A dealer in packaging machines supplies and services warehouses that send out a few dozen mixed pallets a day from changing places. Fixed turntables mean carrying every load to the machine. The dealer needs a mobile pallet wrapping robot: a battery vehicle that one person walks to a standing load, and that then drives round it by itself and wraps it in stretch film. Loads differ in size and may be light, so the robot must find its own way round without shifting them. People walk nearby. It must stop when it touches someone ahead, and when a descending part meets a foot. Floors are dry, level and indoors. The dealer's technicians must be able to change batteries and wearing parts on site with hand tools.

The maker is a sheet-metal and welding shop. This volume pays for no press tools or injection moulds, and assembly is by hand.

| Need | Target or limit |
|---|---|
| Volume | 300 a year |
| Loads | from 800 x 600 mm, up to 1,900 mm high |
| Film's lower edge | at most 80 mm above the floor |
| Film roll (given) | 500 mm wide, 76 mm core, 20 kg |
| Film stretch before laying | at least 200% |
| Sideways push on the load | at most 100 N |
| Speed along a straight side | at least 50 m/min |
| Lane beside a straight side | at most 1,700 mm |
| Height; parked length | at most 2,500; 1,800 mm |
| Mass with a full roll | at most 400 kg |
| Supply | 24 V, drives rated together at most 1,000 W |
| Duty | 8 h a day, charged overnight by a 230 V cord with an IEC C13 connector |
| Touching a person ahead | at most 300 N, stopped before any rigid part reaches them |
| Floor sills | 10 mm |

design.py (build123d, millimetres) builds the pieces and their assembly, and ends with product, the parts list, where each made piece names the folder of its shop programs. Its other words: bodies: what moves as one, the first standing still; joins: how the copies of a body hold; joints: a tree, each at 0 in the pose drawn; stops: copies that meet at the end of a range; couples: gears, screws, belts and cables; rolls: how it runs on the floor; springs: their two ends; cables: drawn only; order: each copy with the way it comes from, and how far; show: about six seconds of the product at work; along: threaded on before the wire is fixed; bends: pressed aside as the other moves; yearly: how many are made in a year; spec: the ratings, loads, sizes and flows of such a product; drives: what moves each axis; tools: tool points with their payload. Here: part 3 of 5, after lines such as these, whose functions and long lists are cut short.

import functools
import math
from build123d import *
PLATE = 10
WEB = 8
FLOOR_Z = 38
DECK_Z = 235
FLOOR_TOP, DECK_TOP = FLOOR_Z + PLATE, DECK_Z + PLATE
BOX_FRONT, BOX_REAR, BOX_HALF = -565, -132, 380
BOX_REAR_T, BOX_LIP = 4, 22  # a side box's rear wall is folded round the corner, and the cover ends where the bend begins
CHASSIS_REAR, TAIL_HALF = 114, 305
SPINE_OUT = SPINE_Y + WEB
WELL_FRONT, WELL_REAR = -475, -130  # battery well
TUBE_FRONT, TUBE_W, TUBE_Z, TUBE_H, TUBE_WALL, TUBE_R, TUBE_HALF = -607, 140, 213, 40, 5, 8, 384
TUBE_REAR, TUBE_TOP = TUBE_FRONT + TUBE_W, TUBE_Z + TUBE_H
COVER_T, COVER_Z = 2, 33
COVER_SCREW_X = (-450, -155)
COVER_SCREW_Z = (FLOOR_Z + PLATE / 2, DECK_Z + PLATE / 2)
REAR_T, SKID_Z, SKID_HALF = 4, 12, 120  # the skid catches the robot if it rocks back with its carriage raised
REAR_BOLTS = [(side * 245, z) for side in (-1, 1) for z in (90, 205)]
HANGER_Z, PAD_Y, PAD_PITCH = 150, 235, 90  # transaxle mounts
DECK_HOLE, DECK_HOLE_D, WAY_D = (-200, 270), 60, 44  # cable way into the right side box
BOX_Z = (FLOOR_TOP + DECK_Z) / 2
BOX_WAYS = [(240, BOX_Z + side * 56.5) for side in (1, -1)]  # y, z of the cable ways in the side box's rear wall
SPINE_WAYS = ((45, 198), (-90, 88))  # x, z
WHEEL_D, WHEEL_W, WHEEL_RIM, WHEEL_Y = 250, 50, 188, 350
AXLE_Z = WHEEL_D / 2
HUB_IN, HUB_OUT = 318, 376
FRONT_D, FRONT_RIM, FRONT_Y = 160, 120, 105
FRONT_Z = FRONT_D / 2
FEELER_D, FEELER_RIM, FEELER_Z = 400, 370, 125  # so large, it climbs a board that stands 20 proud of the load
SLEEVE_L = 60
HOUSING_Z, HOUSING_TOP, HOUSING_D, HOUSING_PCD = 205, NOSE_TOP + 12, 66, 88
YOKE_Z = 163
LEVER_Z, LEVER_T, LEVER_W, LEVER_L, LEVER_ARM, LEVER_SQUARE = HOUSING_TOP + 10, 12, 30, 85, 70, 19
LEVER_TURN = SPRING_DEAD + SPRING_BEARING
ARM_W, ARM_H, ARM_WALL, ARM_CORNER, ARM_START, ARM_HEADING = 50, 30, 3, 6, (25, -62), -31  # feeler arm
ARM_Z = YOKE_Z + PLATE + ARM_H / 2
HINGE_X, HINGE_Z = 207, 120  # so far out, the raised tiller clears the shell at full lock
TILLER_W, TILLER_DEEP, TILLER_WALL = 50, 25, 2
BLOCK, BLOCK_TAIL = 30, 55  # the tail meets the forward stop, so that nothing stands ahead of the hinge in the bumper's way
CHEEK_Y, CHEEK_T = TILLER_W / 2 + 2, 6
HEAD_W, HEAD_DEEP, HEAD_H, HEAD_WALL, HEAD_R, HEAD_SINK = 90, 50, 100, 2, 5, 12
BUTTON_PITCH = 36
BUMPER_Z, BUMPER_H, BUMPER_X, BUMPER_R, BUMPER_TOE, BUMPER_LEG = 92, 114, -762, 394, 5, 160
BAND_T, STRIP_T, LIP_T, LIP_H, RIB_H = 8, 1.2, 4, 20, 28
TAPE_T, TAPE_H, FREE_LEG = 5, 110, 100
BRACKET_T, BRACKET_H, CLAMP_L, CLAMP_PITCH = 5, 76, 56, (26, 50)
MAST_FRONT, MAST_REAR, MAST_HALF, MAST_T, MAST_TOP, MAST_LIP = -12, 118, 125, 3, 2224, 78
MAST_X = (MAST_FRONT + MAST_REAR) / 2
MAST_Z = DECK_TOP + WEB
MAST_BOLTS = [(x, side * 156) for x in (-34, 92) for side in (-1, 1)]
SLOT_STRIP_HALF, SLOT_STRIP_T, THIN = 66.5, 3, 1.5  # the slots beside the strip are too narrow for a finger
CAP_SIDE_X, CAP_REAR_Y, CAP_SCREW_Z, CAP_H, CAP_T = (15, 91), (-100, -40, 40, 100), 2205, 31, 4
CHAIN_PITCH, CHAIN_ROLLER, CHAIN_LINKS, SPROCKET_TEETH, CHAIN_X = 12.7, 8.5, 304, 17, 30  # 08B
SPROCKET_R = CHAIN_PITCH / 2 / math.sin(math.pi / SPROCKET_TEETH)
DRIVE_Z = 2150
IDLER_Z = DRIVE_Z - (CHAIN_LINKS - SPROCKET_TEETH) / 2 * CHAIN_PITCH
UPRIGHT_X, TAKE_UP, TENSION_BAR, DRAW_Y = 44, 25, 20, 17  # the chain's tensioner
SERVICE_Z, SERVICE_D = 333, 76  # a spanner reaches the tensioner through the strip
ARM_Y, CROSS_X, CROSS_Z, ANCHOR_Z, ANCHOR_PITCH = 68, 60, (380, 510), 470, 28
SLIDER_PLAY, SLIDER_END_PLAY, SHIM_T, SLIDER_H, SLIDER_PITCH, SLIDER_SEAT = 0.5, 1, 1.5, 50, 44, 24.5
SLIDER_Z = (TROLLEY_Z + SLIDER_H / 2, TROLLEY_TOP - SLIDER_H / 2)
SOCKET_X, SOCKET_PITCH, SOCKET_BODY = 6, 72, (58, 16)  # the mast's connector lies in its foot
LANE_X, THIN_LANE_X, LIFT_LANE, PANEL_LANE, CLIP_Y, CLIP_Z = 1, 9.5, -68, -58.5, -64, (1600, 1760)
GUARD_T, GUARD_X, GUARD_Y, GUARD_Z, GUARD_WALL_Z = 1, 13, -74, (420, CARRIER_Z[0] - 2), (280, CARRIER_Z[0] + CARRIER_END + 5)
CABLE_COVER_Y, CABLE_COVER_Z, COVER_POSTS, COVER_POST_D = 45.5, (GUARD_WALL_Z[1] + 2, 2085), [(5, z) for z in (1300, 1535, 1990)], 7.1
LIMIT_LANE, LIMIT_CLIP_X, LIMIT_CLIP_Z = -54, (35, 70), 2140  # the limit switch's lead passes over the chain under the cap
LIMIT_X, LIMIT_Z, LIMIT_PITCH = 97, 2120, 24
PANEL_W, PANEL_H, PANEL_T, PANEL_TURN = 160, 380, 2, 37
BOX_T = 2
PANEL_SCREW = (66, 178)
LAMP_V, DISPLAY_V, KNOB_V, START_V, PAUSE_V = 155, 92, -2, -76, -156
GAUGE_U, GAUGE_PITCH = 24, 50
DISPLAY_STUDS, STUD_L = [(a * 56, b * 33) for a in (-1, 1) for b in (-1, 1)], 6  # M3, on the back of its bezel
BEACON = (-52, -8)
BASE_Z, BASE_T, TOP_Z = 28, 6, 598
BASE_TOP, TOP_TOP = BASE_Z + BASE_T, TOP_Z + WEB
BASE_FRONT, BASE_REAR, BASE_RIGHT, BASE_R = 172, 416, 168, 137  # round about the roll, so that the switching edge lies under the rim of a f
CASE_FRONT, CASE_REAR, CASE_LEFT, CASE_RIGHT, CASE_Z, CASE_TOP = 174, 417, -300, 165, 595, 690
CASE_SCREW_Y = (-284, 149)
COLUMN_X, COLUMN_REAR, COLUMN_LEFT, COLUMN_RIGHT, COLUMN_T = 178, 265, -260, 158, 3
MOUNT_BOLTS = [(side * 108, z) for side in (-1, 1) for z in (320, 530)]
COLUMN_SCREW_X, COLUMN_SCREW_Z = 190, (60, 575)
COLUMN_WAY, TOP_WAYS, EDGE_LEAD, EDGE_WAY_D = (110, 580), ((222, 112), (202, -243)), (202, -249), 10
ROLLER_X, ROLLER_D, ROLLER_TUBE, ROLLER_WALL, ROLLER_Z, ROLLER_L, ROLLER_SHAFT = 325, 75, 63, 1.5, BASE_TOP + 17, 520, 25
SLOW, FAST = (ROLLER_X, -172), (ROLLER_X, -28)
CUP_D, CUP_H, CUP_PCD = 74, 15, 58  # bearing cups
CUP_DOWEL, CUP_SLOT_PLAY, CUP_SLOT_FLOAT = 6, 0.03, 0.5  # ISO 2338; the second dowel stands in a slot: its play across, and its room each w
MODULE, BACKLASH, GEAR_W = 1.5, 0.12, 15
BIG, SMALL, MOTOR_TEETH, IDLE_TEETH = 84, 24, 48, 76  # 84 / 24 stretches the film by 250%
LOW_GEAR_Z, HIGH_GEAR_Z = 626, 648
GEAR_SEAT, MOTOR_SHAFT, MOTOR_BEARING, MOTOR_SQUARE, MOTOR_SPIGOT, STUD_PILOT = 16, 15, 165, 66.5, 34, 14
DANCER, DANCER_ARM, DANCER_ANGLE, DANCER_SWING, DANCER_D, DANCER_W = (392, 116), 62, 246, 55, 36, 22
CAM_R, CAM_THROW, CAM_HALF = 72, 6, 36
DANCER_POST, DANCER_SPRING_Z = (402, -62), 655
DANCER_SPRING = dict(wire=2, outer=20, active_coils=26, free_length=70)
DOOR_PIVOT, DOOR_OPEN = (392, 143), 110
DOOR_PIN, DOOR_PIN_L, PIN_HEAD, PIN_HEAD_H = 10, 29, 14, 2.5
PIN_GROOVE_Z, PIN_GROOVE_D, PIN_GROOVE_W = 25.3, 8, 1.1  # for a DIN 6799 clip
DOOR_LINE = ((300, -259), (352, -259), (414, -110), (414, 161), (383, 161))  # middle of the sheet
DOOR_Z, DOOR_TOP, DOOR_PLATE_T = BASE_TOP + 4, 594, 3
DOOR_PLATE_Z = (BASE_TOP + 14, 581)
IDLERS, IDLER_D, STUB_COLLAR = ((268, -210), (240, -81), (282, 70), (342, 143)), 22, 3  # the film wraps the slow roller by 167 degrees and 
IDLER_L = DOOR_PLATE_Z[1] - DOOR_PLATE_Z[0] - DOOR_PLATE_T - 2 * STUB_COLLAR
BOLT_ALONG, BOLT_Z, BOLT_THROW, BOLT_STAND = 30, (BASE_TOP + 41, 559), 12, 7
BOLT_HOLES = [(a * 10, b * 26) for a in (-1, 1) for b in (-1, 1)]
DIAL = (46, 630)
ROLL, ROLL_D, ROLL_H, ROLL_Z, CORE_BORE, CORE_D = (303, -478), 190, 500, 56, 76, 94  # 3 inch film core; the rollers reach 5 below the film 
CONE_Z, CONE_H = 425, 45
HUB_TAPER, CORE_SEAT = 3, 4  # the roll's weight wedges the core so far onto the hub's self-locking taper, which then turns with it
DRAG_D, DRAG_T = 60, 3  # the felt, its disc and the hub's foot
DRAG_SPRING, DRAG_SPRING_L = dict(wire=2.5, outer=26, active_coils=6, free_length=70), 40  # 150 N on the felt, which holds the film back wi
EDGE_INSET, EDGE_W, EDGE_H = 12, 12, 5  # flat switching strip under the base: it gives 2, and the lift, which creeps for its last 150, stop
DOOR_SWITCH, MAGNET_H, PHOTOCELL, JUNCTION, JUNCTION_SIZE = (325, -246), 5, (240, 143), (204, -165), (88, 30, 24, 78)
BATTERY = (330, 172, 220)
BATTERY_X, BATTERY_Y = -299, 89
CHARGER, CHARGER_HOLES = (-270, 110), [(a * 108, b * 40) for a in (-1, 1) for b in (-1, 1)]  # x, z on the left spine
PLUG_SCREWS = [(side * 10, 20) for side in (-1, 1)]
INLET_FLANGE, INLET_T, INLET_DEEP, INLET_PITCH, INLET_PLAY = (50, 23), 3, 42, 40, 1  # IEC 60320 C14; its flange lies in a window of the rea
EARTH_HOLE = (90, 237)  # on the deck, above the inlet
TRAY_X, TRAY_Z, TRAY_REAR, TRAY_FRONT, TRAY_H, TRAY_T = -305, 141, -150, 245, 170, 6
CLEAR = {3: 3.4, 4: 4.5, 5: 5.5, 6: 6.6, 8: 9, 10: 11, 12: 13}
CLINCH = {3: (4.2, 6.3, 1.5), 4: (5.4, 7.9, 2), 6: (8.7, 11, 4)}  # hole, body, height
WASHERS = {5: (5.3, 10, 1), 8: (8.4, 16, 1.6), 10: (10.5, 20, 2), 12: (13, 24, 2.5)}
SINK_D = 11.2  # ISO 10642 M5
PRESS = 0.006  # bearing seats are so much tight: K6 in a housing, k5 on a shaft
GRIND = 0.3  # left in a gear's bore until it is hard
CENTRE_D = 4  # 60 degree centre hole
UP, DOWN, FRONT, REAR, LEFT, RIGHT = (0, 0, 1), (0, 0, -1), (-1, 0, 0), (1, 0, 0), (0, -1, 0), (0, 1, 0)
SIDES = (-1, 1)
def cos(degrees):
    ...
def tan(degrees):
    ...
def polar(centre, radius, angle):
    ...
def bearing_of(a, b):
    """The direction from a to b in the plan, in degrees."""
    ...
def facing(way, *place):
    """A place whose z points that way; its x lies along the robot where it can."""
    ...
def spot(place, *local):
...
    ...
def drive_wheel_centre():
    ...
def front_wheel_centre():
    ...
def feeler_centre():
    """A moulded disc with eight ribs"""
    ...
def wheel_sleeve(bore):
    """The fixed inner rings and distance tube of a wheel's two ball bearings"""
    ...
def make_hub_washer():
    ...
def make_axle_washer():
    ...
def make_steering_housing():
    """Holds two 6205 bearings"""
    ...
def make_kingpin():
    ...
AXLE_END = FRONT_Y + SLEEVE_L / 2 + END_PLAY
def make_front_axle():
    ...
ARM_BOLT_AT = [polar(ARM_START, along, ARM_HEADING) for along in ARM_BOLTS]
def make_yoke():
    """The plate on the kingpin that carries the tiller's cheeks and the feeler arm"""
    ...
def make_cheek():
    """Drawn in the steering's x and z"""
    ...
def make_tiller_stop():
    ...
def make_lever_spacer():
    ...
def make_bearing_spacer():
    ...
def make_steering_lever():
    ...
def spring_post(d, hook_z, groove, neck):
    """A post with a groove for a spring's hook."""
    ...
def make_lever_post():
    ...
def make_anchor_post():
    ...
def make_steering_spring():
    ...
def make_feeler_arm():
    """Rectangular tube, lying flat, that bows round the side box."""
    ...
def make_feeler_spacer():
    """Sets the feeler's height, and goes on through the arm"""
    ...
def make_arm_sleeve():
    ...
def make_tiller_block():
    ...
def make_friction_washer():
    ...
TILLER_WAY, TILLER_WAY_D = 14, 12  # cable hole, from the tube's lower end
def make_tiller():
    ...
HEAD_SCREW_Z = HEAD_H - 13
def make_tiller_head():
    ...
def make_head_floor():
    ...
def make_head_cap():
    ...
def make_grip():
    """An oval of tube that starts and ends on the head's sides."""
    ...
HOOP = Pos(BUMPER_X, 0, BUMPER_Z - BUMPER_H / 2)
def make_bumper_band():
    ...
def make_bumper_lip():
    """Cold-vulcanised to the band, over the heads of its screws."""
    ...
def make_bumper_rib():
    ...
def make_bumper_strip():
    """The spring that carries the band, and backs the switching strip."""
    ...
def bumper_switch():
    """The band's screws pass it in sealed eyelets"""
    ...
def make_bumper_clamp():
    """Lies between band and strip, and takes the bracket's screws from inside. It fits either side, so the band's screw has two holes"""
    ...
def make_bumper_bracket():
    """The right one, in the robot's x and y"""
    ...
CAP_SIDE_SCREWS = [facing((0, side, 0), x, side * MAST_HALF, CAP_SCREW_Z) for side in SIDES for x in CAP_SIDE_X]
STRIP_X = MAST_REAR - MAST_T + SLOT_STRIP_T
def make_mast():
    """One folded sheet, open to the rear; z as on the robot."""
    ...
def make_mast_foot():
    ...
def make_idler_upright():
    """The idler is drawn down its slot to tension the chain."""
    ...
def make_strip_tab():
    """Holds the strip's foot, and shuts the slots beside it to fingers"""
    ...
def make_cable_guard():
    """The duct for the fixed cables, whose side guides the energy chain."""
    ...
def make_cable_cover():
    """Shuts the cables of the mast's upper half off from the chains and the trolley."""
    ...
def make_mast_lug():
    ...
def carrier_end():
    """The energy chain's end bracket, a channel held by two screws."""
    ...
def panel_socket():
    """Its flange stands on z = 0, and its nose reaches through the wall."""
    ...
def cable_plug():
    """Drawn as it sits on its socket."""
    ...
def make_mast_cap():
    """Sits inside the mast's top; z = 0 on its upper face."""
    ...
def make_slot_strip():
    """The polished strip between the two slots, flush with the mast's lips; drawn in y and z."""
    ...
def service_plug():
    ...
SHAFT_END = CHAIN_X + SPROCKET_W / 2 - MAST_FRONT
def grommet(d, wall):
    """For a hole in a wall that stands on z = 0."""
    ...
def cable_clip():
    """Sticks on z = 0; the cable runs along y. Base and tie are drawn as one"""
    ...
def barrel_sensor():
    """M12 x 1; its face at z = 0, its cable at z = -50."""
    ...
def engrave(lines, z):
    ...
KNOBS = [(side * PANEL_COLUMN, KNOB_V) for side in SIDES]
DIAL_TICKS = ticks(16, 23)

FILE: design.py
def stop_plate():
    with BuildPart() as piece:
        with BuildSketch():
            RectangleRounded(44, 44, 3)
            Circle(11.2, mode=Mode.SUBTRACT)
        extrude(amount=1)
    return piece.part


def beacon():
    return turned((0, -16), (22, -16), (22, 0), (66, 0), (66, 10), (64, 10), (61, 32), (54, 36), (0, 37))


def potentiometer():
    """z = 0 on the face that bears on the back of its panel."""
    return turned((0, -14), (24, -14), (24, 0), (10, 0), (10, 9), (6.1, 9), (6.1, -6), (0, -6))


def potentiometer_shaft():
    return turned((0, -6), (6, -6), (6, 21), (0, 21))


def knob():
    with BuildPart() as piece:
        add(turned((21, 0), (26, 0), (26, 4), (20, 8), (18, 20), (0, 20), (0, 17), (6, 17), (6, 6.5), (21, 6.5)))
        block(-0.5, 0.5, 3, 10, 19.4, 20, Mode.SUBTRACT)  # pointer
    return piece.part


def display():
    with BuildPart() as piece:
        block(-60, 60, -37, 37, 0, 2.5)
        block(-52, 52, -28, 28, -22, 0)
        block(-48, 48, -20, 20, 1.5, 3, Mode.SUBTRACT)
        rounds([(u, v, -STUD_L) for u, v in DISPLAY_STUDS], 3, STUD_L)
    return piece.part


def battery_gauge():
    with BuildPart() as piece:
        with BuildSketch():
            Polygon((-31, 0), (-21, -17), (21, -17), (31, 0), (21, 17), (-21, 17), align=None)
            holes([(side * GAUGE_PITCH / 2, 0) for side in SIDES], CLEAR[3])
        extrude(amount=3)
        block(-18, 18, -12, 12, -32, 0)
        block(-15, 15, -4, 4, 2, 4, Mode.SUBTRACT)
    return piece.part


# ---- Film carriage
def base_outline(inset):
    with BuildSketch() as plan:
        panel(BASE_FRONT + inset, BASE_REAR - inset, ROLL[1], BASE_RIGHT - inset)
        fillet(plan.vertices().group_by(Axis.Y)[-1], 6)
        with Locations(ROLL):
            Circle(BASE_R - inset)
    return plan.sketch


def safety_edge():
    """Stops the carriage's descent when it meets a foot. It runs all round, and steps in at the door's pin"""
    with BuildPart() as piece:
        for inset, mode in ((EDGE_INSET, Mode.ADD), (EDGE_INSET + EDGE_W, Mode.SUBTRACT)):
            with BuildSketch():
                add(base_outline(inset))
                panel(DANCER[0] - inset, BASE_REAR, DANCER[1] - inset, BASE_RIGHT, mode=Mode.SUBTRACT)
            extrude(amount=-EDGE_H, mode=mode)
    return piece.part


def make_carriage_base():
    with BuildPart() as piece:
        with BuildSketch():
            add(base_outline(0))
            panel(196, 255, -230, 112, 12, Mode.SUBTRACT)
            holes([ROLL], CLEAR[10])
            holes([(x + u, y + v) for x, y in (SLOW, FAST) for u, v in CUP_THREADS], CLEAR[5])
            holes([DANCER], 16)
            holes([DOOR_PIVOT], DOOR_PIN)
            holes([BOLT_HOLE], 7.5)
            holes([EDGE_LEAD], EDGE_WAY_D)
        extrude(amount=BASE_T)
    return piece.part


COLUMN_SCREWS = [facing(LEFT, COLUMN_SCREW_X, COLUMN_LEFT, z) for z in COLUMN_SCREW_Z]


def make_column():
    """The carriage's back; z as on the robot."""
    h = COLUMN_T / 2
    line = [(COLUMN_REAR, COLUMN_LEFT + h), (COLUMN_X + h, COLUMN_LEFT + h), (COLUMN_X + h, COLUMN_RIGHT - h), (COLUMN_REAR, COLUMN_RIGHT - h)]
    with BuildPart() as piece:
        extrude(Pos(0, 0, BASE_TOP) * folded(line, COLUMN_T, COLUMN_T), TOP_Z - BASE_TOP, dir=UP)
        drilled([facing(FRONT, COLUMN_X, y, z) for y, z in MOUNT_BOLTS], CLEAR[10], COLUMN_T)
        drilled(COLUMN_SCREWS, CLEAR[4], COLUMN_T)
        drilled([SOCKETS[1] * hole for hole in SOCKET_HOLES], 4, COLUMN_T)
        with BuildSketch(SOCKETS[1]):
            RectangleRounded(SOCKET_BODY[0] + 1, SOCKET_BODY[1] + 1, 2)
        extrude(amount=-COLUMN_T, mode=Mode.SUBTRACT)
    return piece.part


def cable_holder():
    """Holds the safety edge's lead in the column's corner; z = 0 on the column's inner face."""
    x, out = EDGE_LEAD[0] - COLUMN_SCREW_X, EDGE_LEAD[1] - COLUMN_LEFT - COLUMN_T
    with BuildPart() as piece:
        block(-5, x + 5, -5, 5, -out - 5, 0)
        drilled([Pos()], 4, 8)
        drilled([facing(RIGHT, x, 5, -out)], 4.5, 10)
    return piece.part


CASE_SCREWS = [facing((side, 0, 0), x, y, TOP_Z + WEB / 2) for side, x in zip(SIDES, (CASE_FRONT, CASE_REAR)) for y in CASE_SCREW_Y]
SLOT_SCREWS = [(x, 22) for x in (48, 78)]
PHOTOCELL_AT = Pos(*PHOTOCELL, TOP_TOP)
JUNCTION_AT = Pos(*JUNCTION, TOP_TOP) * Rot(0, 0, 90)


def make_top_plate():
    """The rollers' journals slide in through its two slots. The reamed holes for dowels and stud, and the close one for the motor's spigot, set the gears' centres"""
    with BuildPart() as piece:
        with BuildSketch():
            panel(CASE_FRONT + THIN, CASE_REAR - THIN, CASE_LEFT + THIN + 0.3, CASE_RIGHT - THIN - 0.3, 3)
            for x, y in (SLOW, FAST):
                with Locations((x + 70, y)):
                    SlotCenterToCenter(140, ROLLER_SHAFT + 7, mode=Mode.SUBTRACT)  # clears the bearing's inner ring
                holes([(x + u, y + v) for u, v in CUP_SCREWS], 5)
                holes([(x + u, y + v) for u, v in CUP_DOWELS], CUP_DOWEL)
                holes([(x + u, y + v) for u, v in SLOT_SCREWS], 4)
            holes([MOTOR], MOTOR_SPIGOT + 0.4)
            holes(MOTOR_SCREWS, CLEAR[6])
            holes([IDLE], STUD_PILOT)
            holes([DANCER], 16)
            holes(DANCER_STOPS, 6)
            holes([DANCER_POST], CLEAR[5])
            holes([DOOR_PIVOT], DOOR_PIN)
            holes([DOOR_SWITCH], 12)
            holes([BOLT_HOLE], 7.5)
            holes(TOP_WAYS, 24)
            holes([spot(place, side * 12, 0, 0)[:2] for place in (DANCER_SENSOR, PHOTOCELL_AT) for side in SIDES], 4)
            holes([spot(JUNCTION_AT, side * JUNCTION_SIZE[3] / 2, 0, 0)[:2] for side in SIDES], 4)
        extrude(amount=WEB)
        tapped([Pos(0, 0, -TOP_Z) * place * Pos(0, 0, -THIN) for place in CASE_SCREWS], 4, 9)
    return piece.part


def make_slot_cover():
    """Keeps fingers from the gears."""
    with BuildPart() as piece:
        with BuildSketch():
            panel(CUP_D / 2 - 2, CASE_REAR - THIN - 1 - ROLLER_X, -20, 29, 2)
            holes([(0, 0)], CUP_D + 2)
            holes(SLOT_SCREWS, CLEAR[4])
        extrude(amount=THIN)
    return piece.part


def make_gear_case():
    """A folded lid over the change gears; z as on the robot."""
    h, bend = THIN / 2, 2 * THIN
    with BuildPart() as piece:
        section = lambda a, b: folded([(a + h, CASE_Z), (a + h, CASE_TOP - h), (b - h, CASE_TOP - h), (b - h, CASE_Z)], THIN, THIN)
        extrude(Plane.XZ.offset(-CASE_LEFT - bend - 0.5) * section(CASE_FRONT, CASE_REAR), CASE_RIGHT - CASE_LEFT - 2 * bend - 1, dir=RIGHT)
        extrude(Plane.YZ.offset(CASE_FRONT + bend + 0.5) * section(CASE_LEFT, CASE_RIGHT), CASE_REAR - CASE_FRONT - 2 * bend - 1, dir=REAR)
        for y0, y1 in ((CASE_LEFT, CASE_LEFT + THIN), (CASE_RIGHT - THIN, CASE_RIGHT)):
            block(CASE_FRONT + THIN + 0.3, CASE_REAR - THIN - 0.3, y0, y1, CASE_Z, CASE_TOP - bend - 1)
        for x0, x1 in ((CASE_FRONT, CASE_FRONT + THIN), (CASE_REAR - THIN, CASE_REAR)):
            block(x0, x1, CASE_LEFT + THIN, CASE_RIGHT - THIN, CASE_Z, CASE_TOP - bend - 1)
        drilled(CASE_SCREWS, CLEAR[4], THIN)
        drilled([facing(REAR, CASE_REAR, *DIAL)], 10.3, THIN)
        drilled([facing(RIGHT, PHOTOCELL[0], CASE_RIGHT, TOP_TOP + 12)], 18, THIN)
    return piece.part


def dial_blank():
    with BuildPart() as piece:
        with BuildSketch() as plan:
            panel(-42, 42, -22, 30)
            fillet(plan.vertices().group_by(Axis.Y)[-1], 24)
            holes([(0, 0)], 10.3)
        extrude(amount=1)
    return piece.part


def make_dial():
    with BuildPart() as piece:
        add(dial_blank())
        engrave(DIAL_TICKS, 1)
    return piece.part


def bearing_cup_blank():
    return turned((36, 0), (CUP_D - 1, 0), (CUP_D, 0.5), (CUP_D, CUP_H - 0.5), (CUP_D - 1, CUP_H), (43, CUP_H), (42 - PRESS, CUP_H - 0.5), (42 - PRESS, CUP_H - 12), (36, CUP_H - 12))


def make_bearing_cup():
    """Holds a 6004 bearing, which goes in from z = CUP_H. The lower cups are screwed by their threads, the upper through their holes, on two dowels:
    a reamed hole locates the cup, and a slot that points at the hole keeps it from turning"""
    hole, slot = CUP_DOWELS
    with BuildPart() as piece:
        add(bearing_cup_blank())
        drilled([Pos(x, y, CUP_H) for x, y in CUP_SCREWS], CLEAR[5], CUP_H)
        drilled([Pos(x, y, CUP_H) for x, y in CUP_THREADS], 5, CUP_H)
        drilled([Pos(*hole, CUP_H)], CUP_DOWEL, CUP_H)
        with BuildSketch():
            with Locations(slot):
                SlotCenterToCenter(2 * CUP_SLOT_FLOAT, CUP_DOWEL + CUP_SLOT_PLAY, rotation=90)
        extrude(amount=CUP_H, mode=Mode.SUBTRACT)
    return piece.part


SHAFT_FOOT, SHAFT_TOP = BASE_TOP + CUP_H - 11, HIGH_GEAR_Z + GEAR_W - 0.5  # a roller hangs in its upper bearing; the lower floats 1 above its shoulder
KEYSEAT_Z = (LOW_GEAR_Z + 2, LOW_GEAR_Z + 34)
# Diameter, from and to of the two journals and the gears' seat, which are ground between centres once the core is welded.
SHAFT_SEATS = ((20 + PRESS, SHAFT_FOOT, SHAFT_FOOT + 12), (20 + PRESS, TOP_TOP, TOP_TOP + 11.5), (GEAR_SEAT - 0.02, TOP_TOP + 11.5, SHAFT_TOP))


def roller_shaft_blank(stock=0):
    (journal, foot, shoulder), (_, neck, step), (seat, _, top) = SHAFT_SEATS
    journal, seat, edge = journal + 2 * stock, seat + 2 * stock, 0.5 + stock
    with BuildPart() as piece:
        add(turned((0, foot + CENTRE_D / 2 / tan(30)), (CENTRE_D, foot), (19, foot), (journal, foot + edge), (journal, shoulder), (ROLLER_SHAFT, shoulder), (ROLLER_SHAFT, neck), (journal, neck),
                   (journal, step - edge), (19, step), (seat, step), (seat, top - edge), (GEAR_SEAT - 1, top), (0, top)))
        tapped([Pos(0, 0, SHAFT_TOP)], 6, 14)
    return piece.part


def make_roller_shaft():
    with BuildPart() as piece:  # z as on the robot
        add(roller_shaft_blank())
        keyseat(GEAR_SEAT, 5, *KEYSEAT_Z)
    return piece.part


def make_roller_tube():
    return ring(ROLLER_TUBE - 2 * ROLLER_WALL, ROLLER_TUBE, ROLLER_L)


def make_roller_end():
    return ring(ROLLER_SHAFT + 0.2, ROLLER_TUBE - 2 * ROLLER_WALL - 0.2, 4)


def make_roller_sleeve():
    """Vulcanised onto the welded core, and then turned true on the centres of its shaft."""
    return ring(ROLLER_TUBE, ROLLER_D, ROLLER_L)


def make_short_spacer():
    return spacer(GEAR_SEAT + 0.1, 26, LOW_GEAR_Z - TOP_TOP - 12)


def make_long_spacer():
    return spacer(GEAR_SEAT + 0.1, 26, HIGH_GEAR_Z - TOP_TOP - 12)


def gear_outline(teeth):
    """Involute teeth of 20 degrees, one of them on +x."""
    pitch = MODULE * teeth / 2
    base, tip, root = pitch * cos(20), pitch + MODULE, pitch - 1.25 * MODULE
    involute = lambda r: math.degrees(math.sqrt(max(r * r / base**2 - 1, 0)) - math.acos(min(base / r, 1)))
    half = lambda r: math.degrees((math.pi * MODULE / 2 - BACKLASH) / 2 / pitch) + involute(pitch) - involute(r)
    start = max(base, root)
    with BuildSketch() as outline:
        with BuildLine():
            for k in range(teeth):
                at = lambda r, side, turn=k * 360 / teeth: polar((0, 0), r, turn + side * half(r))
                for side in SIDES:
                    ThreePointArc(at(start, side), at((start + tip) / 2, side), at(tip, side))
                    if start > root:
                        Line(at(root, side), at(start, side))
                Line(at(tip, -1), at(tip, 1))
                Line(at(root, 1), at(root, -1, (k + 1) * 360 / teeth))
        make_face()
    return outline.sketch


def gear_blank(teeth, width, bore):
    d, edge = MODULE * (teeth + 2), 0.5 + GRIND / 2
    return turned((bore + 1, 0), (d, 0), (d, width), (bore + 1, width), (bore - GRIND, width - edge), (bore - GRIND, edge))


def keyed_gear(teeth, width, bore):
    with BuildPart() as piece:
        extrude(gear_outline(teeth), width, dir=UP)
        add(turned((0, 0), (bore + 1, 0), (bore, 0.5), (bore, width - 0.5), (bore + 1, width), (0, width)), mode=Mode.SUBTRACT)
        keyway(bore, 5, 0, width)
    return piece.part


PINION_W = HIGH_GEAR_Z - LOW_GEAR_Z


GEAR_HOLE = 24
GEAR_HOLES = [Pos(*polar((0, 0), 37, 60 * k + 30), GEAR_W) for k in range(6)]


def make_big_gear():
    with BuildPart() as piece:
        add(keyed_gear(BIG, GEAR_W, GEAR_SEAT))
        drilled(GEAR_HOLES, GEAR_HOLE, GEAR_W)
    return piece.part


def make_change_pinion():
    return keyed_gear(SMALL, PINION_W, GEAR_SEAT)


def make_motor_gear():
    return keyed_gear(MOTOR_TEETH, GEAR_W, MOTOR_SHAFT)


IDLE_SEAT = 31.986  # N7, since the 6201's outer ring turns


def idle_bore(stock):
    return (33, 0), (IDLE_SEAT - stock, 0.5 + stock / 2), (IDLE_SEAT - stock, 12), (27, 12), (27, GEAR_W)


def idler_gear_blank():
    d = MODULE * (IDLE_TEETH + 2)
    return turned(*idle_bore(GRIND)[::-1], (d, 0), (d, GEAR_W))


def make_idler_gear():
    with BuildPart() as piece:  # hangs on a 6201 bearing
        extrude(gear_outline(IDLE_TEETH), GEAR_W, dir=UP)
        add(turned((0, 0), *idle_bore(0), (0, GEAR_W)), mode=Mode.SUBTRACT)
        drilled(GEAR_HOLES, GEAR_HOLE, GEAR_W)
    return piece.part


STUD_SEAT = HIGH_GEAR_Z + 2 - TOP_TOP


def make_gear_stud():
    pilot, foot = STUD_PILOT - 0.02, 2 - WEB
    with BuildPart() as piece:
        add(turned((0, foot), (pilot - 1, foot), (pilot, foot + 0.5), (pilot, 0), (22, 0), (22, 6), (18, 8), (18, STUD_SEAT), (12, STUD_SEAT), (12, STUD_SEAT + 9), (11, STUD_SEAT + 9.5), (0, STUD_SEAT + 9.5)))
        tapped([facing(DOWN, 0, 0, foot)], 8, 18)
        tapped([Pos(0, 0, STUD_SEAT + 9.5)], 6, 12)
    return piece.part


def film_gearmotor():
    """z = 0 on the gearhead's face; the motor hangs below it."""
    with BuildPart() as piece:
        with BuildSketch():
            RectangleRounded(80, 80, 5)
        extrude(amount=-60)
        rounds([(0, 0, -215)], 78, 155)
        rounds([(0, 0, 0)], MOTOR_SPIGOT, 5)
        drilled([Pos(0, 0, 5)], 20.1, 45)
        tapped([Pos(x - MOTOR[0], y - MOTOR[1]) for x, y in MOTOR_SCREWS], 6, 14)
    return piece.part


def film_motor_shaft():
    seat = LOW_GEAR_Z - TOP_Z
    with BuildPart() as piece:
        add(turned((0, -40), (20, -40), (20, seat), (MOTOR_SHAFT, seat), (MOTOR_SHAFT, seat + GEAR_W - 0.5), (0, seat + GEAR_W - 0.5)))
        keyseat(MOTOR_SHAFT, 5, seat + 1, seat + 13)
        tapped([Pos(0, 0, seat + GEAR_W - 0.5)], 6, 14)
    return piece.part


DANCER_SHAFT_L = DANCER_Z[2] + WEB - BASE_Z
DANCER_SHAFT, DIMPLE_D, DIMPLE_DEPTH = 12, 5.2, 2  # bright bar, h9
DIMPLES = [facing(way, way[0] * DANCER_SHAFT / 2, way[1] * DANCER_SHAFT / 2, z + WEB / 2 - BASE_Z) for way, z in zip((LEFT, LEFT, FRONT), DANCER_Z)]


def dancer_shaft_blank():
    d = DANCER_SHAFT
    return turned((0, 0), (d - 1, 0), (d, 0.5), (d, DANCER_SHAFT_L - 0.5), (d - 1, DANCER_SHAFT_L), (0, DANCER_SHAFT_L))


def make_dancer_shaft():
    """The set screws of arms and lever seat in its flat-bottomed dimples"""
    with BuildPart() as piece:
        add(dancer_shaft_blank())
        drilled(DIMPLES, DIMPLE_D, DIMPLE_DEPTH)
    return piece.part


DANCER_HUB = 28


def make_dancer_arm():
    """Its hub is tapped from both sides, so that either arm's set screw is reached from the right."""
    with BuildPart() as piece:
        with BuildSketch():
            Circle(DANCER_HUB / 2)
            with Locations((DANCER_ARM / 2, 0)):
                SlotCenterToCenter(DANCER_ARM, DANCER_W)
            holes([(0, 0)], 12.1)
        extrude(amount=WEB)
        drilled([facing((0, side, 0), 0, side * DANCER_HUB / 2, WEB / 2) for side in SIDES], 5, DANCER_HUB / 2)
        with Locations((DANCER_ARM, 0, WEB)):
            CounterSinkHole(CLEAR[5] / 2, SINK_D / 2, counter_sink_angle=90)
    return piece.part


def make_dancer_lever():
    """Carries the spring's post."""
    with BuildPart() as piece:
        with BuildSketch():
            with Locations((0, CAM_THROW)):
                Circle(CAM_R)
            Polygon((0, 0), polar((0, 0), 2 * CAM_R, -CAM_HALF), polar((0, 0), 2 * CAM_R, CAM_HALF), align=None, mode=Mode.INTERSECT)
            Circle(DANCER_HUB / 2)
            holes([(0, 0)], 12.1)
        extrude(amount=WEB)
        drilled([facing(FRONT, -DANCER_HUB / 2, 0, WEB / 2)], 5, DANCER_HUB / 2)
        with Locations(facing(DOWN, DANCER_ARM, 0, 0)):
            CounterSinkHole(CLEAR[5] / 2, SINK_D / 2, counter_sink_angle=90)
    return piece.part


def make_dancer_roller():
    d, length, seat = DANCER_D, DANCER_L, 15.96  # acetal needs a tighter seat
    return turned((0, 8), (13, 8), (13, 5), (seat, 5), (seat, 0.5), (17, 0), (d - 2, 0), (d, 1), (d, length - 1), (d - 2, length),
                  (17, length), (seat, length - 0.5), (seat, length - 5), (13, length - 5), (13, length - 8), (0, length - 8))


def dancer_post(z):
    with BuildPart() as piece:
        add(spring_post(12, DANCER_SPRING_Z - z, 3, 8))
        tapped([facing(DOWN, 0, 0, 0)], 5, 10)
    return piece.part


def make_dancer_post():
    return dancer_post(DANCER_Z[2] + WEB)


def make_dancer_anchor():
    return dancer_post(TOP_TOP)


def make_dancer_spring():
    return coil(DANCER_SPRING, DANCER_SPRING_L)


def make_idler():
    d, length, seat = IDLER_D, IDLER_L, 16 - PRESS
    return turned((14, 5), (seat, 5), (seat, 0.5), (17, 0), (d - 1, 0), (d, 0.5), (d, length - 0.5), (d - 1, length), (17, length), (seat, length - 0.5), (seat, length - 5), (14, length - 5))


def make_idler_stub():
    """Carries a 688 bearing at each end of an idler"""
    return turned((5, 0), (12, 0), (12, STUB_COLLAR - 1), (10.4, STUB_COLLAR - 0.2), (10.4, STUB_COLLAR), (8 + PRESS, STUB_COLLAR), (8 + PRESS, STUB_COLLAR + 4.5), (7, STUB_COLLAR + 5), (5, STUB_COLLAR + 5))


DOOR_BOLT_SCREWS = [bolt * Pos(x, y, 2) for bolt in DOOR_BOLTS for x, y in BOLT_HOLES]


def make_door():
    with BuildPart() as piece:
        extrude(Pos(0, 0, DOOR_Z) * folded(DOOR_LINE, THIN, THIN), DOOR_TOP - DOOR_Z, dir=UP)
        drilled(DOOR_BOLT_SCREWS, CLINCH[3][0], 2 + THIN + 1)
    return piece.part


def swing(pivot, point, degrees, width):
    """Clears the way of something that turns clockwise about a pivot, in the sketch that is open."""
    angle = bearing_of(pivot, point)
    SlotArc(Edge.make_circle(math.dist(pivot, point), Plane((*pivot, 0)), angle - degrees, angle), width, mode=Mode.SUBTRACT)


def make_door_plate():
    """Top and bottom of the door: fingers that reach in between the rollers and carry the idlers."""
    (edge, left), knee, (rear, bend), (_, right), (lip, _) = DOOR_LINE
    h = THIN / 2
    with BuildPart() as piece:
        with BuildSketch() as plan:
            Polygon((edge, left + h), (knee[0] - h * tan(DOOR_SLANT / 2), left + h), (rear - h, bend + h * tan((90 - DOOR_SLANT) / 2)), (rear - h, right - h), (lip - 2, right - h), (lip - 2, BASE_RIGHT - 1),
                    (350, BASE_RIGHT - 1), (332, 150), (332, 122), (290, 92), (270, 80), (270, 60), (296, -20), (262, -54), (229, -72), (229, -92), (256, -204), (258, -222), align=None)
            fillet([v for v in plan.vertices() if v.X > 400 or v.Y < -250 and v.X > edge], 2)
            for centre in (SLOW, FAST):
                swing(DOOR_PIVOT, centre, 45, CUP_D + 8)
            swing(DOOR_PIVOT, DANCER_TIP, 70, DANCER_D + 6)
            swing(DANCER, DANCER_TIP, DANCER_SWING, DANCER_D + 5)
            swing(DOOR_PIVOT, DANCER, DOOR_OPEN - math.degrees(0.5 / math.dist(DOOR_PIVOT, DANCER)), DANCER_SHAFT + 1)  # its end stops the open door on the dancer's shaft
            with Locations(Pos(*BOLT_SEAT) * Rot(0, 0, DOOR_SLANT)):
                Rectangle(32, 12, mode=Mode.SUBTRACT)  # clears the bolt's nuts
            holes(IDLERS, CLEAR[5])
            holes([DOOR_PIVOT], DOOR_PIN + 0.3)
            holes([DOOR_SWITCH], 4)
        extrude(amount=DOOR_PLATE_T)
    return piece.part


def make_door_pin():
    """Pressed into base or top plate as far as its head, which lies below z = 0."""
    seat, journal, groove = DOOR_PIN + 0.04, DOOR_PIN - 0.04, (PIN_GROOVE_Z, PIN_GROOVE_Z + PIN_GROOVE_W)
    return turned((0, -PIN_HEAD_H), (PIN_HEAD - 1, -PIN_HEAD_H), (PIN_HEAD, 0.5 - PIN_HEAD_H), (PIN_HEAD, 0), (seat, 0), (seat, WEB), (journal, WEB + 0.5), (journal, groove[0]),
                  *[(PIN_GROOVE_D, z) for z in groove], (journal, groove[1]), (journal, DOOR_PIN_L - 1), (journal - 2, DOOR_PIN_L), (0, DOOR_PIN_L))


def pin_clip():
    with BuildPart() as piece:
        add(ring(PIN_GROOVE_D, 16, 1))
        block(0, 8, -3.5, 3.5, 0, 1, Mode.SUBTRACT)
    return piece.part


def door_magnet():
    """By the door's free edge, so that the switch opens within 15 of travel"""
    return turned((0, -DOOR_PLATE_T), (4, -DOOR_PLATE_T), (4, 0), (14, 0), (14, MAGNET_H), (0, MAGNET_H))


def bolt_case():
    """A spring bolt's plate and barrel; the bolt shoots toward +y."""
    with BuildPart() as piece:
        with BuildSketch():
            RectangleRounded(28, 64, 2)
            holes(BOLT_HOLES, CLEAR[3])
        extrude(amount=2)
        rounds([facing(RIGHT, 0, -32, BOLT_STAND)], 11, 64)
        rounds([facing(RIGHT, 0, -33, BOLT_STAND)], 7.1, 66, Mode.SUBTRACT)
        block(-2.1, 2.1, -2 - BOLT_THROW, 2, BOLT_STAND, 14, Mode.SUBTRACT)
    return piece.part


def bolt_pin():
    with BuildPart() as piece:
        rounds([facing(RIGHT, 0, -18, BOLT_STAND)], 7, 64)
        rounds([(0, 0, BOLT_STAND)], 4, 8)
        rounds([(0, 0, BOLT_STAND + 7)], 9, 6)
    return piece.part


SPINDLE_Z = BASE_TOP + DRAG_T
SPINDLE_L = CONE_Z + CONE_H + 0.3 - SPINDLE_Z


def make_spindle():
    with BuildPart() as piece:
        add(turned((0, 0), (17, 0), (18, 0.5), (18, CONE_Z - SPINDLE_Z), (12, CONE_Z - SPINDLE_Z), (12, SPINDLE_L - 0.5), (11, SPINDLE_L), (0, SPINDLE_L)))
        tapped([facing(DOWN, 0, 0, 0)], 10, 20)
        tapped([Pos(0, 0, SPINDLE_L)], 6, 14)
    return piece.part


def make_drag_disc():
    """Clamped between the spindle and the base"""
    return ring(CLEAR[10], DRAG_D + 2, DRAG_T)


def make_drag_felt():
    return ring(19, DRAG_D, DRAG_T)


def make_drag_spring():
    return coil(DRAG_SPRING, DRAG_SPRING_L)


HUB_Z, HUB_H, HUB_BELLY, THRUST_T = SPINDLE_Z + DRAG_T, 100, (10, 13), 1.5
DRAG_Z = HUB_Z + HUB_H + THRUST_T


def hub_taper(z):
    """The taper's diameter at a height above the core's lower end."""
    return CORE_BORE + 2 * (CORE_SEAT - z) * tan(HUB_TAPER)


def make_roll_hub():
    """Its foot lies on the felt, and its belly just under the core"""
    taper_top, core = 60, ROLL_Z - HUB_Z
    belly = hub_taper(HUB_BELLY[1] - core)
    return turned((18.5, 0), (DRAG_D, 0), *[(belly, z) for z in HUB_BELLY], (hub_taper(taper_top - core), taper_top), (55, HUB_H), (18.5, HUB_H))


def film_core():
    """The card's mouth gives to the hub's taper."""
    length = ROLL_H + 4
    return turned((hub_taper(0), 0), (CORE_D, 0), (CORE_D, length), (CORE_BORE, length), (CORE_BORE, CORE_SEAT))


def make_roll_cone():
    d = CORE_BORE - 0.5
    return turned((12.3, 0), (d - 2, 0), (d, 1), (d, 10), (46, CONE_H), (12.3, CONE_H))


# ---- Bought electrics
BATTERY_POST = (-135, 50)


def battery():
    with BuildPart() as piece:
        with BuildSketch():
            RectangleRounded(BATTERY[0], BATTERY[1], 6)
        extrude(amount=BATTERY[2])
        rounds([(side * BATTERY_POST[0], BATTERY_POST[1], BATTERY[2]) for side in SIDES], 18, 10)
        with BuildSketch(Plane.XY.offset(BATTERY[2])):  # two handles, folded flat
            for side in SIDES:
                panel(side * 70, side * 115, -60, 60, 10)
                panel(side * 60, side * 105, -52, 52, 4, Mode.SUBTRACT)
        extrude(amount=6)
    return piece.part


def flanged_unit(length, width, height, pitch):
    """A drive, contactor or terminal block: a body on a base with two screw ears."""
    with BuildPart() as piece:
        with BuildSketch():
            RectangleRounded(length, width, 3)
            holes([(side * pitch / 2, 0) for side in SIDES], CLEAR[4])
        extrude(amount=3)
        with BuildSketch():
            RectangleRounded(pitch - 12, width - 2, 3)
        extrude(amount=height)
    return piece.part


def charger():
    with BuildPart() as piece:
        with BuildSketch():
            RectangleRounded(232, 110, 4)
            holes(CHARGER_HOLES, CLEAR[5])
        extrude(amount=2)
        block(-98, 98, -55, 55, 0, 62)
        for k in range(9):
            block(-98, 98, k * 12 - 49.5, k * 12 - 46.5, 62, 72)
    return piece.part


def battery_plug():
    with BuildPart() as piece:
        block(-18, 18, -40, 40, 0, 16)
        drilled([Pos(x, y, 16) for x, y in PLUG_SCREWS], CLEAR[4], 16)
    return piece.part


def earth_lug():
    with BuildPart() as piece:
        with BuildSketch():
            Circle(5)
            panel(-2.5, 2.5, -16, 0)
            holes([(0, 0)], WASHERS[5][0])
        extrude(amount=1)
        rounds([facing(LEFT, 0, -8, 2.5)], 5, 8)
    return piece.part

def mains_inlet():
    """Its terminals are moulded in with their leads, so nothing live is bare."""
    with BuildPart() as piece:
        with BuildSketch():
            SlotOverall(*INLET_FLANGE)
            holes(INLET_HOLES, CLEAR[3])
        extrude(amount=INLET_T)
        with BuildSketch():
            RectangleRounded(27.5, 20.5, 3)
        extrude(amount=-INLET_DEEP)
        block(-12, 12, -8, 8, -13, INLET_T, Mode.SUBTRACT)
    return piece.part


# ---- Places of the copies
def across(x, side, t=WEB):
    """A cross wall that is drawn in y and z, with its front face at x; turned round for the left side."""
    return Plane((x if side > 0 else x + t, 0, 0), x_dir=(0, side, 0), z_dir=(side, 0, 0)).location


def lengthwise(y, t):
    """A plate that is drawn in x and z, with its middle at y."""
    return facing(LEFT, 0, y + t / 2, 0)


def flipped(place, height):
    return place * Pos(0, 0, height) * Rot(180, 0, 0)


def upright(centre, z, turn=0):
    return Pos(*centre, z) * Rot(0, 0, turn)


AXLES = [facing((0, side, 0), 0, 0, AXLE_Z) for side in SIDES]
FRONT_AXLES = [STEER * facing((0, -side, 0), 0, -side * FRONT_Y, FRONT_Z) for side in SIDES]
FEELER_AT = STEER * Pos(*FEELER, FEELER_Z)
BUMPER_SIDES = [TO_LEFT, Pos()]
WALL_WAYS = [[(1, upper), (1, lower), (-1, lower), (-1, upper)] for upper, lower in (BOX_WAYS, SPINE_WAYS)]
LIFT_AXIS = facing(REAR, MAST_FRONT, 0, DRIVE_Z)
IDLER_AXIS = facing(REAR, CHAIN_X, 0, IDLER_Z)
SHIMS = [facing((0, side, 0), MAST_X, side * (ARM_Y + WEB), z) for side in SIDES for z in SLIDER_Z]
SLIDERS = [place * Pos(0, 0, SHIM_T) for place in SHIMS]
ANCHOR = Pos(CHAIN_X, SPROCKET_R, ANCHOR_Z)
TENSION = facing(REAR, UPRIGHT_X + WEB + TENSION_BAR, 0, IDLER_Z)
SLIDER_SEATS = [place * Pos(side * SLIDER_PITCH / 2, 0, SLIDER_SEAT) for place in SLIDERS for side in SIDES]
LIMIT = facing(LEFT, LIMIT_X, -MAST_HALF, LIMIT_Z)
DIAL_AT = facing(REAR, CASE_REAR, *DIAL)
POTS = [PANEL * Pos(u, v) for u, v in KNOBS] + [DIAL_AT * Pos(0, 0, -THIN)]
POT_FACES = [PANEL * Pos(u, v, PANEL_T) for u, v in KNOBS] + [DIAL_AT * Pos(0, 0, 1)]
TILLER_BUTTONS = [HEAD * Pos(0, side * BUTTON_PITCH / 2, HEAD_H) for side in SIDES]
BEACON_AT = Pos(*BEACON, CONSOLE_TOP)
ROLLERS = (SLOW, FAST)
CUPS = [upright(centre, BASE_TOP) for centre in ROLLERS] + [flipped(upright(centre, TOP_TOP), CUP_H) for centre in ROLLERS]
ROLLER_BEARINGS = [upright(centre, z) for z in (SHAFT_FOOT, TOP_TOP) for centre in ROLLERS]
DANCER_ARMS = [flipped(upright(DANCER, DANCER_Z[0], DANCER_ANGLE), WEB), upright(DANCER, DANCER_Z[1], DANCER_ANGLE)]
DANCER_LEVER = upright(DANCER, DANCER_Z[2], DANCER_ANGLE)
SET_SCREWS = [upright(DANCER, BASE_Z, DANCER_ANGLE) * dimple * Pos(0, 0, (DANCER_HUB - DANCER_SHAFT) / 2) for dimple in DIMPLES]
DOOR_PINS = [upright(DOOR_PIVOT, BASE_Z), facing(DOWN, *DOOR_PIVOT, TOP_TOP)]
DOOR_SWITCH_Z = DOOR_PLATE_Z[1] + DOOR_PLATE_T + MAGNET_H + 2
# The stubs of the four idlers, lower then upper, and those of the dancer roller.
STUBS = [place for centre in IDLERS for place in (upright(centre, DOOR_PLATE_Z[0] + DOOR_PLATE_T), facing(DOWN, *centre, DOOR_PLATE_Z[1]))]
STUBS += [upright(DANCER_TIP, DANCER_Z[0] + WEB), facing(DOWN, *DANCER_TIP, DANCER_Z[1])]
BATTERIES = [Pos(BATTERY_X, side * BATTERY_Y, FLOOR_TOP) * Rot(0, 0, 90 - 90 * side) for side in SIDES]
SHAFT_ENDS = [upright(SLOW, HIGH_GEAR_Z + GEAR_W), upright(FAST, HIGH_GEAR_Z + GEAR_W), upright(MOTOR, LOW_GEAR_Z + GEAR_W),
              upright(IDLE, TOP_TOP + STUD_SEAT + 10), LIFT_AXIS * Pos(0, 0, SHAFT_END), upright(ROLL, SPINDLE_Z + SPINDLE_L)]
BLOCK_SENSORS = (TURN_SENSOR, DANCER_SENSOR, PHOTOCELL_AT)
HEAD_SCREWS = [HEAD * facing((0, side, 0), 0, side * HEAD_W / 2, HEAD_SCREW_Z) for side in SIDES]
PANEL_SCREWS = [PANEL * Pos(a * PANEL_SCREW[0], b * PANEL_SCREW[1], PANEL_T) for b in SIDES for a in SIDES]
GAUGE_SCREWS = [PANEL * Pos(GAUGE_U + side * GAUGE_PITCH / 2, LAMP_V, PANEL_T + 3) for side in SIDES]
MOUNT_SEATS = [facing(REAR, COLUMN_X + COLUMN_T, y, z) for y, z in MOUNT_BOLTS]
CHARGER_AT = facing(LEFT, CHARGER[0], -SPINE_OUT, CHARGER[1])
EARTH = upright(EARTH_HOLE, DECK_TOP, -90)  # on a spot that the coat leaves bare
FILM_CLIP = (-12, 1430)
CLIPS = [facing(REAR, MAST_FRONT + MAST_T, y, z) for y, z in (*[(CLIP_Y, z) for z in CLIP_Z], FILM_CLIP, (LIMIT_LANE, LIMIT_CLIP_Z))]
CLIPS += [facing(DOWN, x, LIMIT_LANE, MAST_TOP - CAP_T) * Rot(0, 0, 90) for x in LIMIT_CLIP_X]


def on_panel(uv, out=PANEL_T):
    return PANEL * Pos(*uv, out)


def on_tray(unit):
    return TRAY * Pos(*unit[0], TRAY_T)


def placed(piece, places):
    return [place * piece for place in places]


SCREWS = {
    "Cover screw": "ISO7380 M5x12", "Rear bolt": "ISO7380 M8x12", "Axle bolt": "ISO4017 M10x25", "Wheel bolt": "ISO4017 M8x20",
    "Housing screw": "ISO4762 M8x25", "End bolt": "ISO4017 M10x20", "Arm bolt": "ISO4017 M10x40", "Feeler bolt": "ISO4017 M12x130",
    "Tiller bolt": "ISO4017 M12x90", "Head screw": "ISO7380 M4x8", "Bracket screw": "ISO7380 M5x10", "Bracket bolt": "ISO4017 M8x12",
    "Earth screw": "ISO4762 M5x10", "Mast bolt": "ISO4017 M10x20", "Cap side screw": "ISO7380 M8x16", "Cap rear screw": "ISO7380 M6x12",
    "Strip screw": "ISO7380 M6x12", "Gearbox screw": "ISO4762 M8x16", "Shaft screw": "ISO7380 M6x12", "Tension bolt": "ISO4017 M8x45",
    "Slider screw": "ISO4762 M8x35", "Anchor screw": "ISO4762 M8x20", "Cowl screw": "ISO7380 M4x4", "Limit screw": "ISO4762 M4x16",
    "Console screw": "ISO7380 M4x5", "Panel screw": "ISO7380 M4x8", "Board screw": "ISO7380 M3x6", "Gauge screw": "ISO7380 M3x8",
    "Mount bolt": "ISO4762 M10x16", "Cup screw": "ISO7380 M5x20", "Motor screw": "ISO4762 M6x16", "Stud screw": "ISO4762 M8x20",
    "Post screw": "ISO7380 M5x16", "Stub screw": "ISO7380 M5x10", "Bolt screw": "ISO7380 M3x6", "Spindle screw": "ISO7380 M10x25",
    "Case screw": "ISO7380 M4x8", "Unit screw": "ISO7380 M4x8", "Junction screw": "ISO7380 M4x10", "Tray screw": "ISO7380 M5x12",
    "Charger screw": "ISO7380 M5x10", "Plug screw": "ISO4762 M4x25", "Inlet screw": "ISO7380 M3x10", "Strap bolt": "ISO4017 M8x12",
    "Sensor screw": "ISO4762 M4x20", "Shell screw": "ISO7380 M5x12", "Latch screw": "ISO7380 M4x12", "Column screw": "ISO7380 M4x10",
    "Draw bolt": "ISO4017 M6x90", "Comb screw": "ISO4762 M6x40", "Socket screw": "ISO7380 M4x8", "Foot screw": "ISO7380 M4x8", "Carrier screw": "ISO7380 M3x8",
    "Duct screw": "ISO7380 M4x8",
}


def screws(name, places):
    return placed(screw(SCREWS[name]), places)


if __name__ == "__main__":
    assembly = Compound(children=[
        # chassis
        Pos(0, 0, FLOOR_Z) * make_floor(),  # Floor-1
        Pos(0, 0, FLOOR_TOP) * make_left_spine(),  # Left spine-1
        Pos(0, 0, FLOOR_TOP) * make_right_spine(),  # Right spine-1
        facing(REAR, WELL_FRONT, 0, FLOOR_TOP) * make_well_wall(),  # Well wall-1
        *placed(make_box_front(), [across(BOX_FRONT, side) for side in SIDES]),  # Box front
        *placed(make_box_rear(), [flipped(Pos(), BOX_Z), Pos(0, 0, BOX_Z)]),  # Box rear
        *placed(make_axle_hanger(), [flipped(Pos(0, 0, HANGER_Z), PLATE), Pos(0, 0, HANGER_Z)]),  # Axle hanger
        Pos(TUBE_FRONT + TUBE_W / 2, 0, TUBE_Z + TUBE_H / 2) * make_cross_tube(),  # Cross tube-1
        Pos(0, 0, DECK_Z) * make_deck(),  # Deck-1
        Pos(0, 0, TUBE_TOP) * make_nose_plate(),  # Nose plate-1
        *placed(make_shell_post(), SHELL_POSTS),  # Shell post
        upright(SPRING_ANCHOR, DECK_TOP) * make_anchor_post(),  # Anchor post-1
        facing(DOWN, *DECK_HOLE, DECK_TOP) * grommet(DECK_HOLE_D, PLATE),  # Deck grommet-1
        *placed(grommet(WAY_D, BOX_REAR_T), [facing(FRONT, BOX_REAR, side * y, z) for side, (y, z) in WALL_WAYS[0]]),  # Box grommet
        *placed(grommet(WAY_D, WEB), [facing((0, -side, 0), x, side * SPINE_OUT, z) for side, (x, z) in WALL_WAYS[1]]),  # Wall grommet
        *placed(make_side_cover(), [lengthwise(side * (BOX_HALF + COVER_T / 2), COVER_T) for side in SIDES]),  # Side cover
        *screws("Cover screw", [facing((0, side, 0), x, side * (BOX_HALF + COVER_T), z) for side in SIDES for x in COVER_SCREW_X for z in COVER_SCREW_Z]),  # Cover screw
        across(CHASSIS_REAR, 1) * make_rear_plate(),  # Rear plate-1
        *screws("Rear bolt", [facing(REAR, CHASSIS_REAR + REAR_T, y, z) for y, z in REAR_BOLTS]),  # Rear bolt
        # traction
        Pos(0, 0, AXLE_Z) * transaxle_case(),  # Transaxle-1
        *placed(half_shaft(), AXLES),  # Half shaft
        *screws("Axle bolt", [facing(DOWN, a * PAD_PITCH / 2, b * PAD_Y, HANGER_Z - 12) for a in SIDES for b in SIDES]),  # Axle bolt
        *placed(key(20, 6, 40), [axle * Pos(0, 0, HUB_IN + 8) for axle in AXLES]),  # Wheel key
        *placed(drive_wheel_centre(), [axle * Pos(0, 0, WHEEL_Y) for axle in AXLES]),  # Drive wheel
        *placed(tyre(WHEEL_D, WHEEL_RIM), [axle * Pos(0, 0, WHEEL_Y) for axle in AXLES]),  # Drive tyre
        *placed(make_hub_washer(), [axle * Pos(0, 0, HUB_OUT) for axle in AXLES]),  # Hub washer
        *screws("Wheel bolt", [axle * Pos(0, 0, HUB_OUT + 4) for axle in AXLES]),  # Wheel bolt
        # steering
        upright(KINGPIN, HOUSING_Z) * make_steering_housing(),  # Steering housing-1
        *screws("Housing screw", [upright(polar(KINGPIN, HOUSING_PCD / 2, 45 + 90 * k), HOUSING_TOP) for k in range(4)]),  # Housing screw
        *placed(outer_ring("6205"), [upright(KINGPIN, z) for z in (HOUSING_Z, HOUSING_TOP - 15)]),  # Kingpin bearing outer
        *placed(inner_ring("6205"), [upright(KINGPIN, z) for z in (HOUSING_Z, HOUSING_TOP - 15)]),  # Kingpin bearing inner
        upright(KINGPIN, HOUSING_Z + 15) * make_bearing_spacer(),  # Bearing spacer-1
        upright(STEERING_STOP, TUBE_TOP) * make_steering_stop(),  # Steering stop-1
        CUSHION * make_buffer_lug(),  # Buffer lug-1
        CUSHION * steering_buffer(),  # Steering buffer-1
        STEER * make_kingpin(),  # Kingpin-1
        STEER * facing(RIGHT, 0, 0, FRONT_Z) * make_front_axle(),  # Front axle-1
        STEER * Pos(0, 0, YOKE_Z) * make_yoke(),  # Yoke-1
        *placed(make_cheek(), [STEER * lengthwise(side * (CHEEK_Y + CHEEK_T / 2), CHEEK_T) for side in SIDES]),  # Cheek
        *placed(make_tiller_stop(), [STEER * facing(RIGHT, x, 0, z) for x, z in TILLER_STOPS]),  # Tiller stop
        STEER * Pos(0, 0, HOUSING_TOP) * make_lever_spacer(),  # Lever spacer-1
        STEER * upright((0, 0), LEVER_Z, LEVER_TURN) * make_steering_lever(),  # Steering lever-1
        upright(LEVER_POST, LEVER_Z + LEVER_T) * make_lever_post(),  # Lever post-1
        STEER_SPRING_AT * make_steering_spring(),  # Steering spring-1
        *placed(wheel_sleeve(20), FRONT_AXLES),  # Front wheel bearing
        *placed(front_wheel_centre(), FRONT_AXLES),  # Front wheel
        *placed(tyre(FRONT_D, FRONT_RIM), FRONT_AXLES),  # Front tyre
        *placed(make_axle_washer(), [axle * Pos(0, 0, AXLE_END - FRONT_Y) for axle in FRONT_AXLES] + [upright(KINGPIN, LEVER_Z + LEVER_T)]),  # Axle washer
        *screws("End bolt", [axle * Pos(0, 0, AXLE_END - FRONT_Y + 4) for axle in FRONT_AXLES] + [upright(KINGPIN, LEVER_Z + LEVER_T + 4)]),  # End bolt
        STEER * upright(ARM_START, ARM_Z, ARM_HEADING) * make_feeler_arm(),  # Feeler arm-1
        *placed(make_arm_sleeve(), [STEER * upright(place, ARM_Z - ARM_H / 2) for place in ARM_BOLT_AT]),  # Arm sleeve
        *screws("Arm bolt", [STEER * upright(place, ARM_Z + ARM_H / 2) for place in ARM_BOLT_AT]),  # Arm bolt
        FEELER_AT * wheel_sleeve(12.2),  # Feeler bearing-1
        FEELER_AT * feeler_centre(),  # Feeler wheel-1
        FEELER_AT * tyre(FEELER_D, FEELER_RIM),  # Feeler tyre-1
        FEELER_AT * Pos(0, 0, SLEEVE_L / 2) * make_feeler_spacer(),  # Feeler spacer-1
        *screws("Feeler bolt", [FEELER_AT * facing(DOWN, 0, 0, -SLEEVE_L / 2)]),  # Feeler bolt
        *placed(ring(*WASHERS[12]), [STEER * upright(FEELER, ARM_Z + ARM_H / 2), STEER * facing(LEFT, HINGE_X, -CHEEK_Y - CHEEK_T, HINGE_Z)]),  # Washer M12
        *placed(nut(12, 18, 10.8, 3.6), [STEER * upright(FEELER, ARM_Z + ARM_H / 2 + 2.5), STEER * facing(LEFT, HINGE_X, -CHEEK_Y - CHEEK_T - 2.5, HINGE_Z)]),  # Lock nut
        # tiller
        TILLER * make_tiller_block(),  # Tiller block-1
        TILLER * make_tiller(),  # Tiller-1
        HEAD * make_head_floor(),  # Head floor-1
        HEAD * make_tiller_head(),  # Tiller head-1
        LOOP * make_grip(),  # Grip-1
        HEAD * Pos(0, 0, HEAD_H) * make_head_cap(),  # Head cap-1
        *screws("Head screw", HEAD_SCREWS),  # Head screw
        *placed(clinch_nut(4), [flipped(place, -2 * HEAD_WALL) for place in HEAD_SCREWS] + [flipped(place, -PANEL_T - BOX_T) for place in PANEL_SCREWS]),  # Clinch nut M4
        TILLER * facing(REAR, -TILLER_DEEP / 2, 0, BLOCK / 2 + TILLER_WAY) * grommet(TILLER_WAY_D, TILLER_WALL),  # Tiller grommet-1
        *placed(make_friction_washer(), [TILLER * facing((0, side, 0), 0, side * TILLER_W / 2, 0) for side in SIDES]),  # Friction washer
        *screws("Tiller bolt", [STEER * facing(RIGHT, HINGE_X, CHEEK_Y + CHEEK_T, HINGE_Z)]),  # Tiller bolt
        TILLER_SENSOR * barrel_sensor(),  # Tiller sensor-1
        flipped(TILLER_SENSOR, -CHEEK_T) * nut(12, 18, 6),  # Sensor nut-1
        # bumper
        HOOP * make_bumper_band(),  # Bumper band-1
        HOOP * make_bumper_lip(),  # Bumper lip-1
        HOOP * make_bumper_strip(),  # Bumper strip-1
        HOOP * make_bumper_rib(),  # Bumper rib-1
        HOOP * bumper_switch(),  # Bumper switch-1
        *placed(countersunk(5, 20), [place * Pos(0, 0, BAND_OUT) for place in BAND_SCREWS]),  # Band screw
        *placed(nut(5, 8, 4.7, 1.5), [flipped(place, 0) for place in BAND_SCREWS]),  # Band nut
        *placed(make_bumper_clamp(), [side * CLAMP_AT * Pos(0, 0, -STRIP_T - TAPE_T) for side in BUMPER_SIDES]),  # Bumper clamp
        *placed(make_bumper_bracket(), [side * Pos(0, 0, BUMPER_Z) for side in BUMPER_SIDES]),  # Bumper bracket
        *screws("Bracket screw", [side * CLAMP_AT * hole * Pos(0, 0, BRACKET_T) for side in BUMPER_SIDES for hole in CLAMP_HOLES]),  # Bracket screw
        *screws("Bracket bolt", [facing(FRONT, BOX_FRONT - BRACKET_T, side * y, z) for side in SIDES for y, z in BRACKET_BOLTS]),  # Bracket bolt
        # mast and lift
        make_mast(),  # Mast-1
        Pos(0, 0, DECK_TOP) * make_mast_foot(),  # Mast foot-1
        across(UPRIGHT_X, 1) * make_idler_upright(),  # Idler upright-1
        across(MAST_REAR - MAST_T - WEB, 1) * make_strip_tab(),  # Strip tab-1
        make_cable_guard(),  # Cable guard-1
        make_cable_cover(),  # Cable cover-1
        *placed(ring(4, COVER_POST_D, GUARD_X - MAST_FRONT), [facing(REAR, MAST_FRONT, y, z) for y, z in COVER_POSTS]),  # Duct standoff
        *screws("Duct screw", [facing(REAR, GUARD_X + GUARD_T, y, z) for y, z in COVER_POSTS]),  # Duct screw
        *placed(cable_clip(), CLIPS),  # Cable clip
        CARRIER_ENDS[0] * make_mast_lug(),  # Mast lug-1
        *placed(carrier_end(), CARRIER_ENDS),  # Carrier end
        *screws("Carrier screw", [end * hole * Pos(0, 0, 2.5) for end in CARRIER_ENDS for hole in CARRIER_HOLES]),  # Carrier screw
        *placed(panel_socket(), SOCKETS),  # Socket
        *screws("Socket screw", [place * hole * Pos(0, 0, 3) for place in SOCKETS for hole in SOCKET_HOLES]),  # Socket screw
        *placed(cable_plug(), SOCKETS),  # Plug
        *placed(ring(*WASHERS[10]), [upright(place, MAST_Z) for place in MAST_BOLTS]),  # Mast washer
        *screws("Mast bolt", [upright(place, MAST_Z + 2) for place in MAST_BOLTS]),  # Mast bolt
        Pos(0, 0, MAST_TOP) * make_mast_cap(),  # Mast cap-1
        across(STRIP_X - SLOT_STRIP_T, 1) * make_slot_strip(),  # Slot strip-1
        facing(REAR, STRIP_X, 0, SERVICE_Z) * service_plug(),  # Service plug-1
        *screws("Cap side screw", CAP_SIDE_SCREWS),  # Cap side screw
        *placed(nut(8, 14, 6.5), [flipped(place, -MAST_T - CAP_T) for place in CAP_SIDE_SCREWS]),  # Weld nut
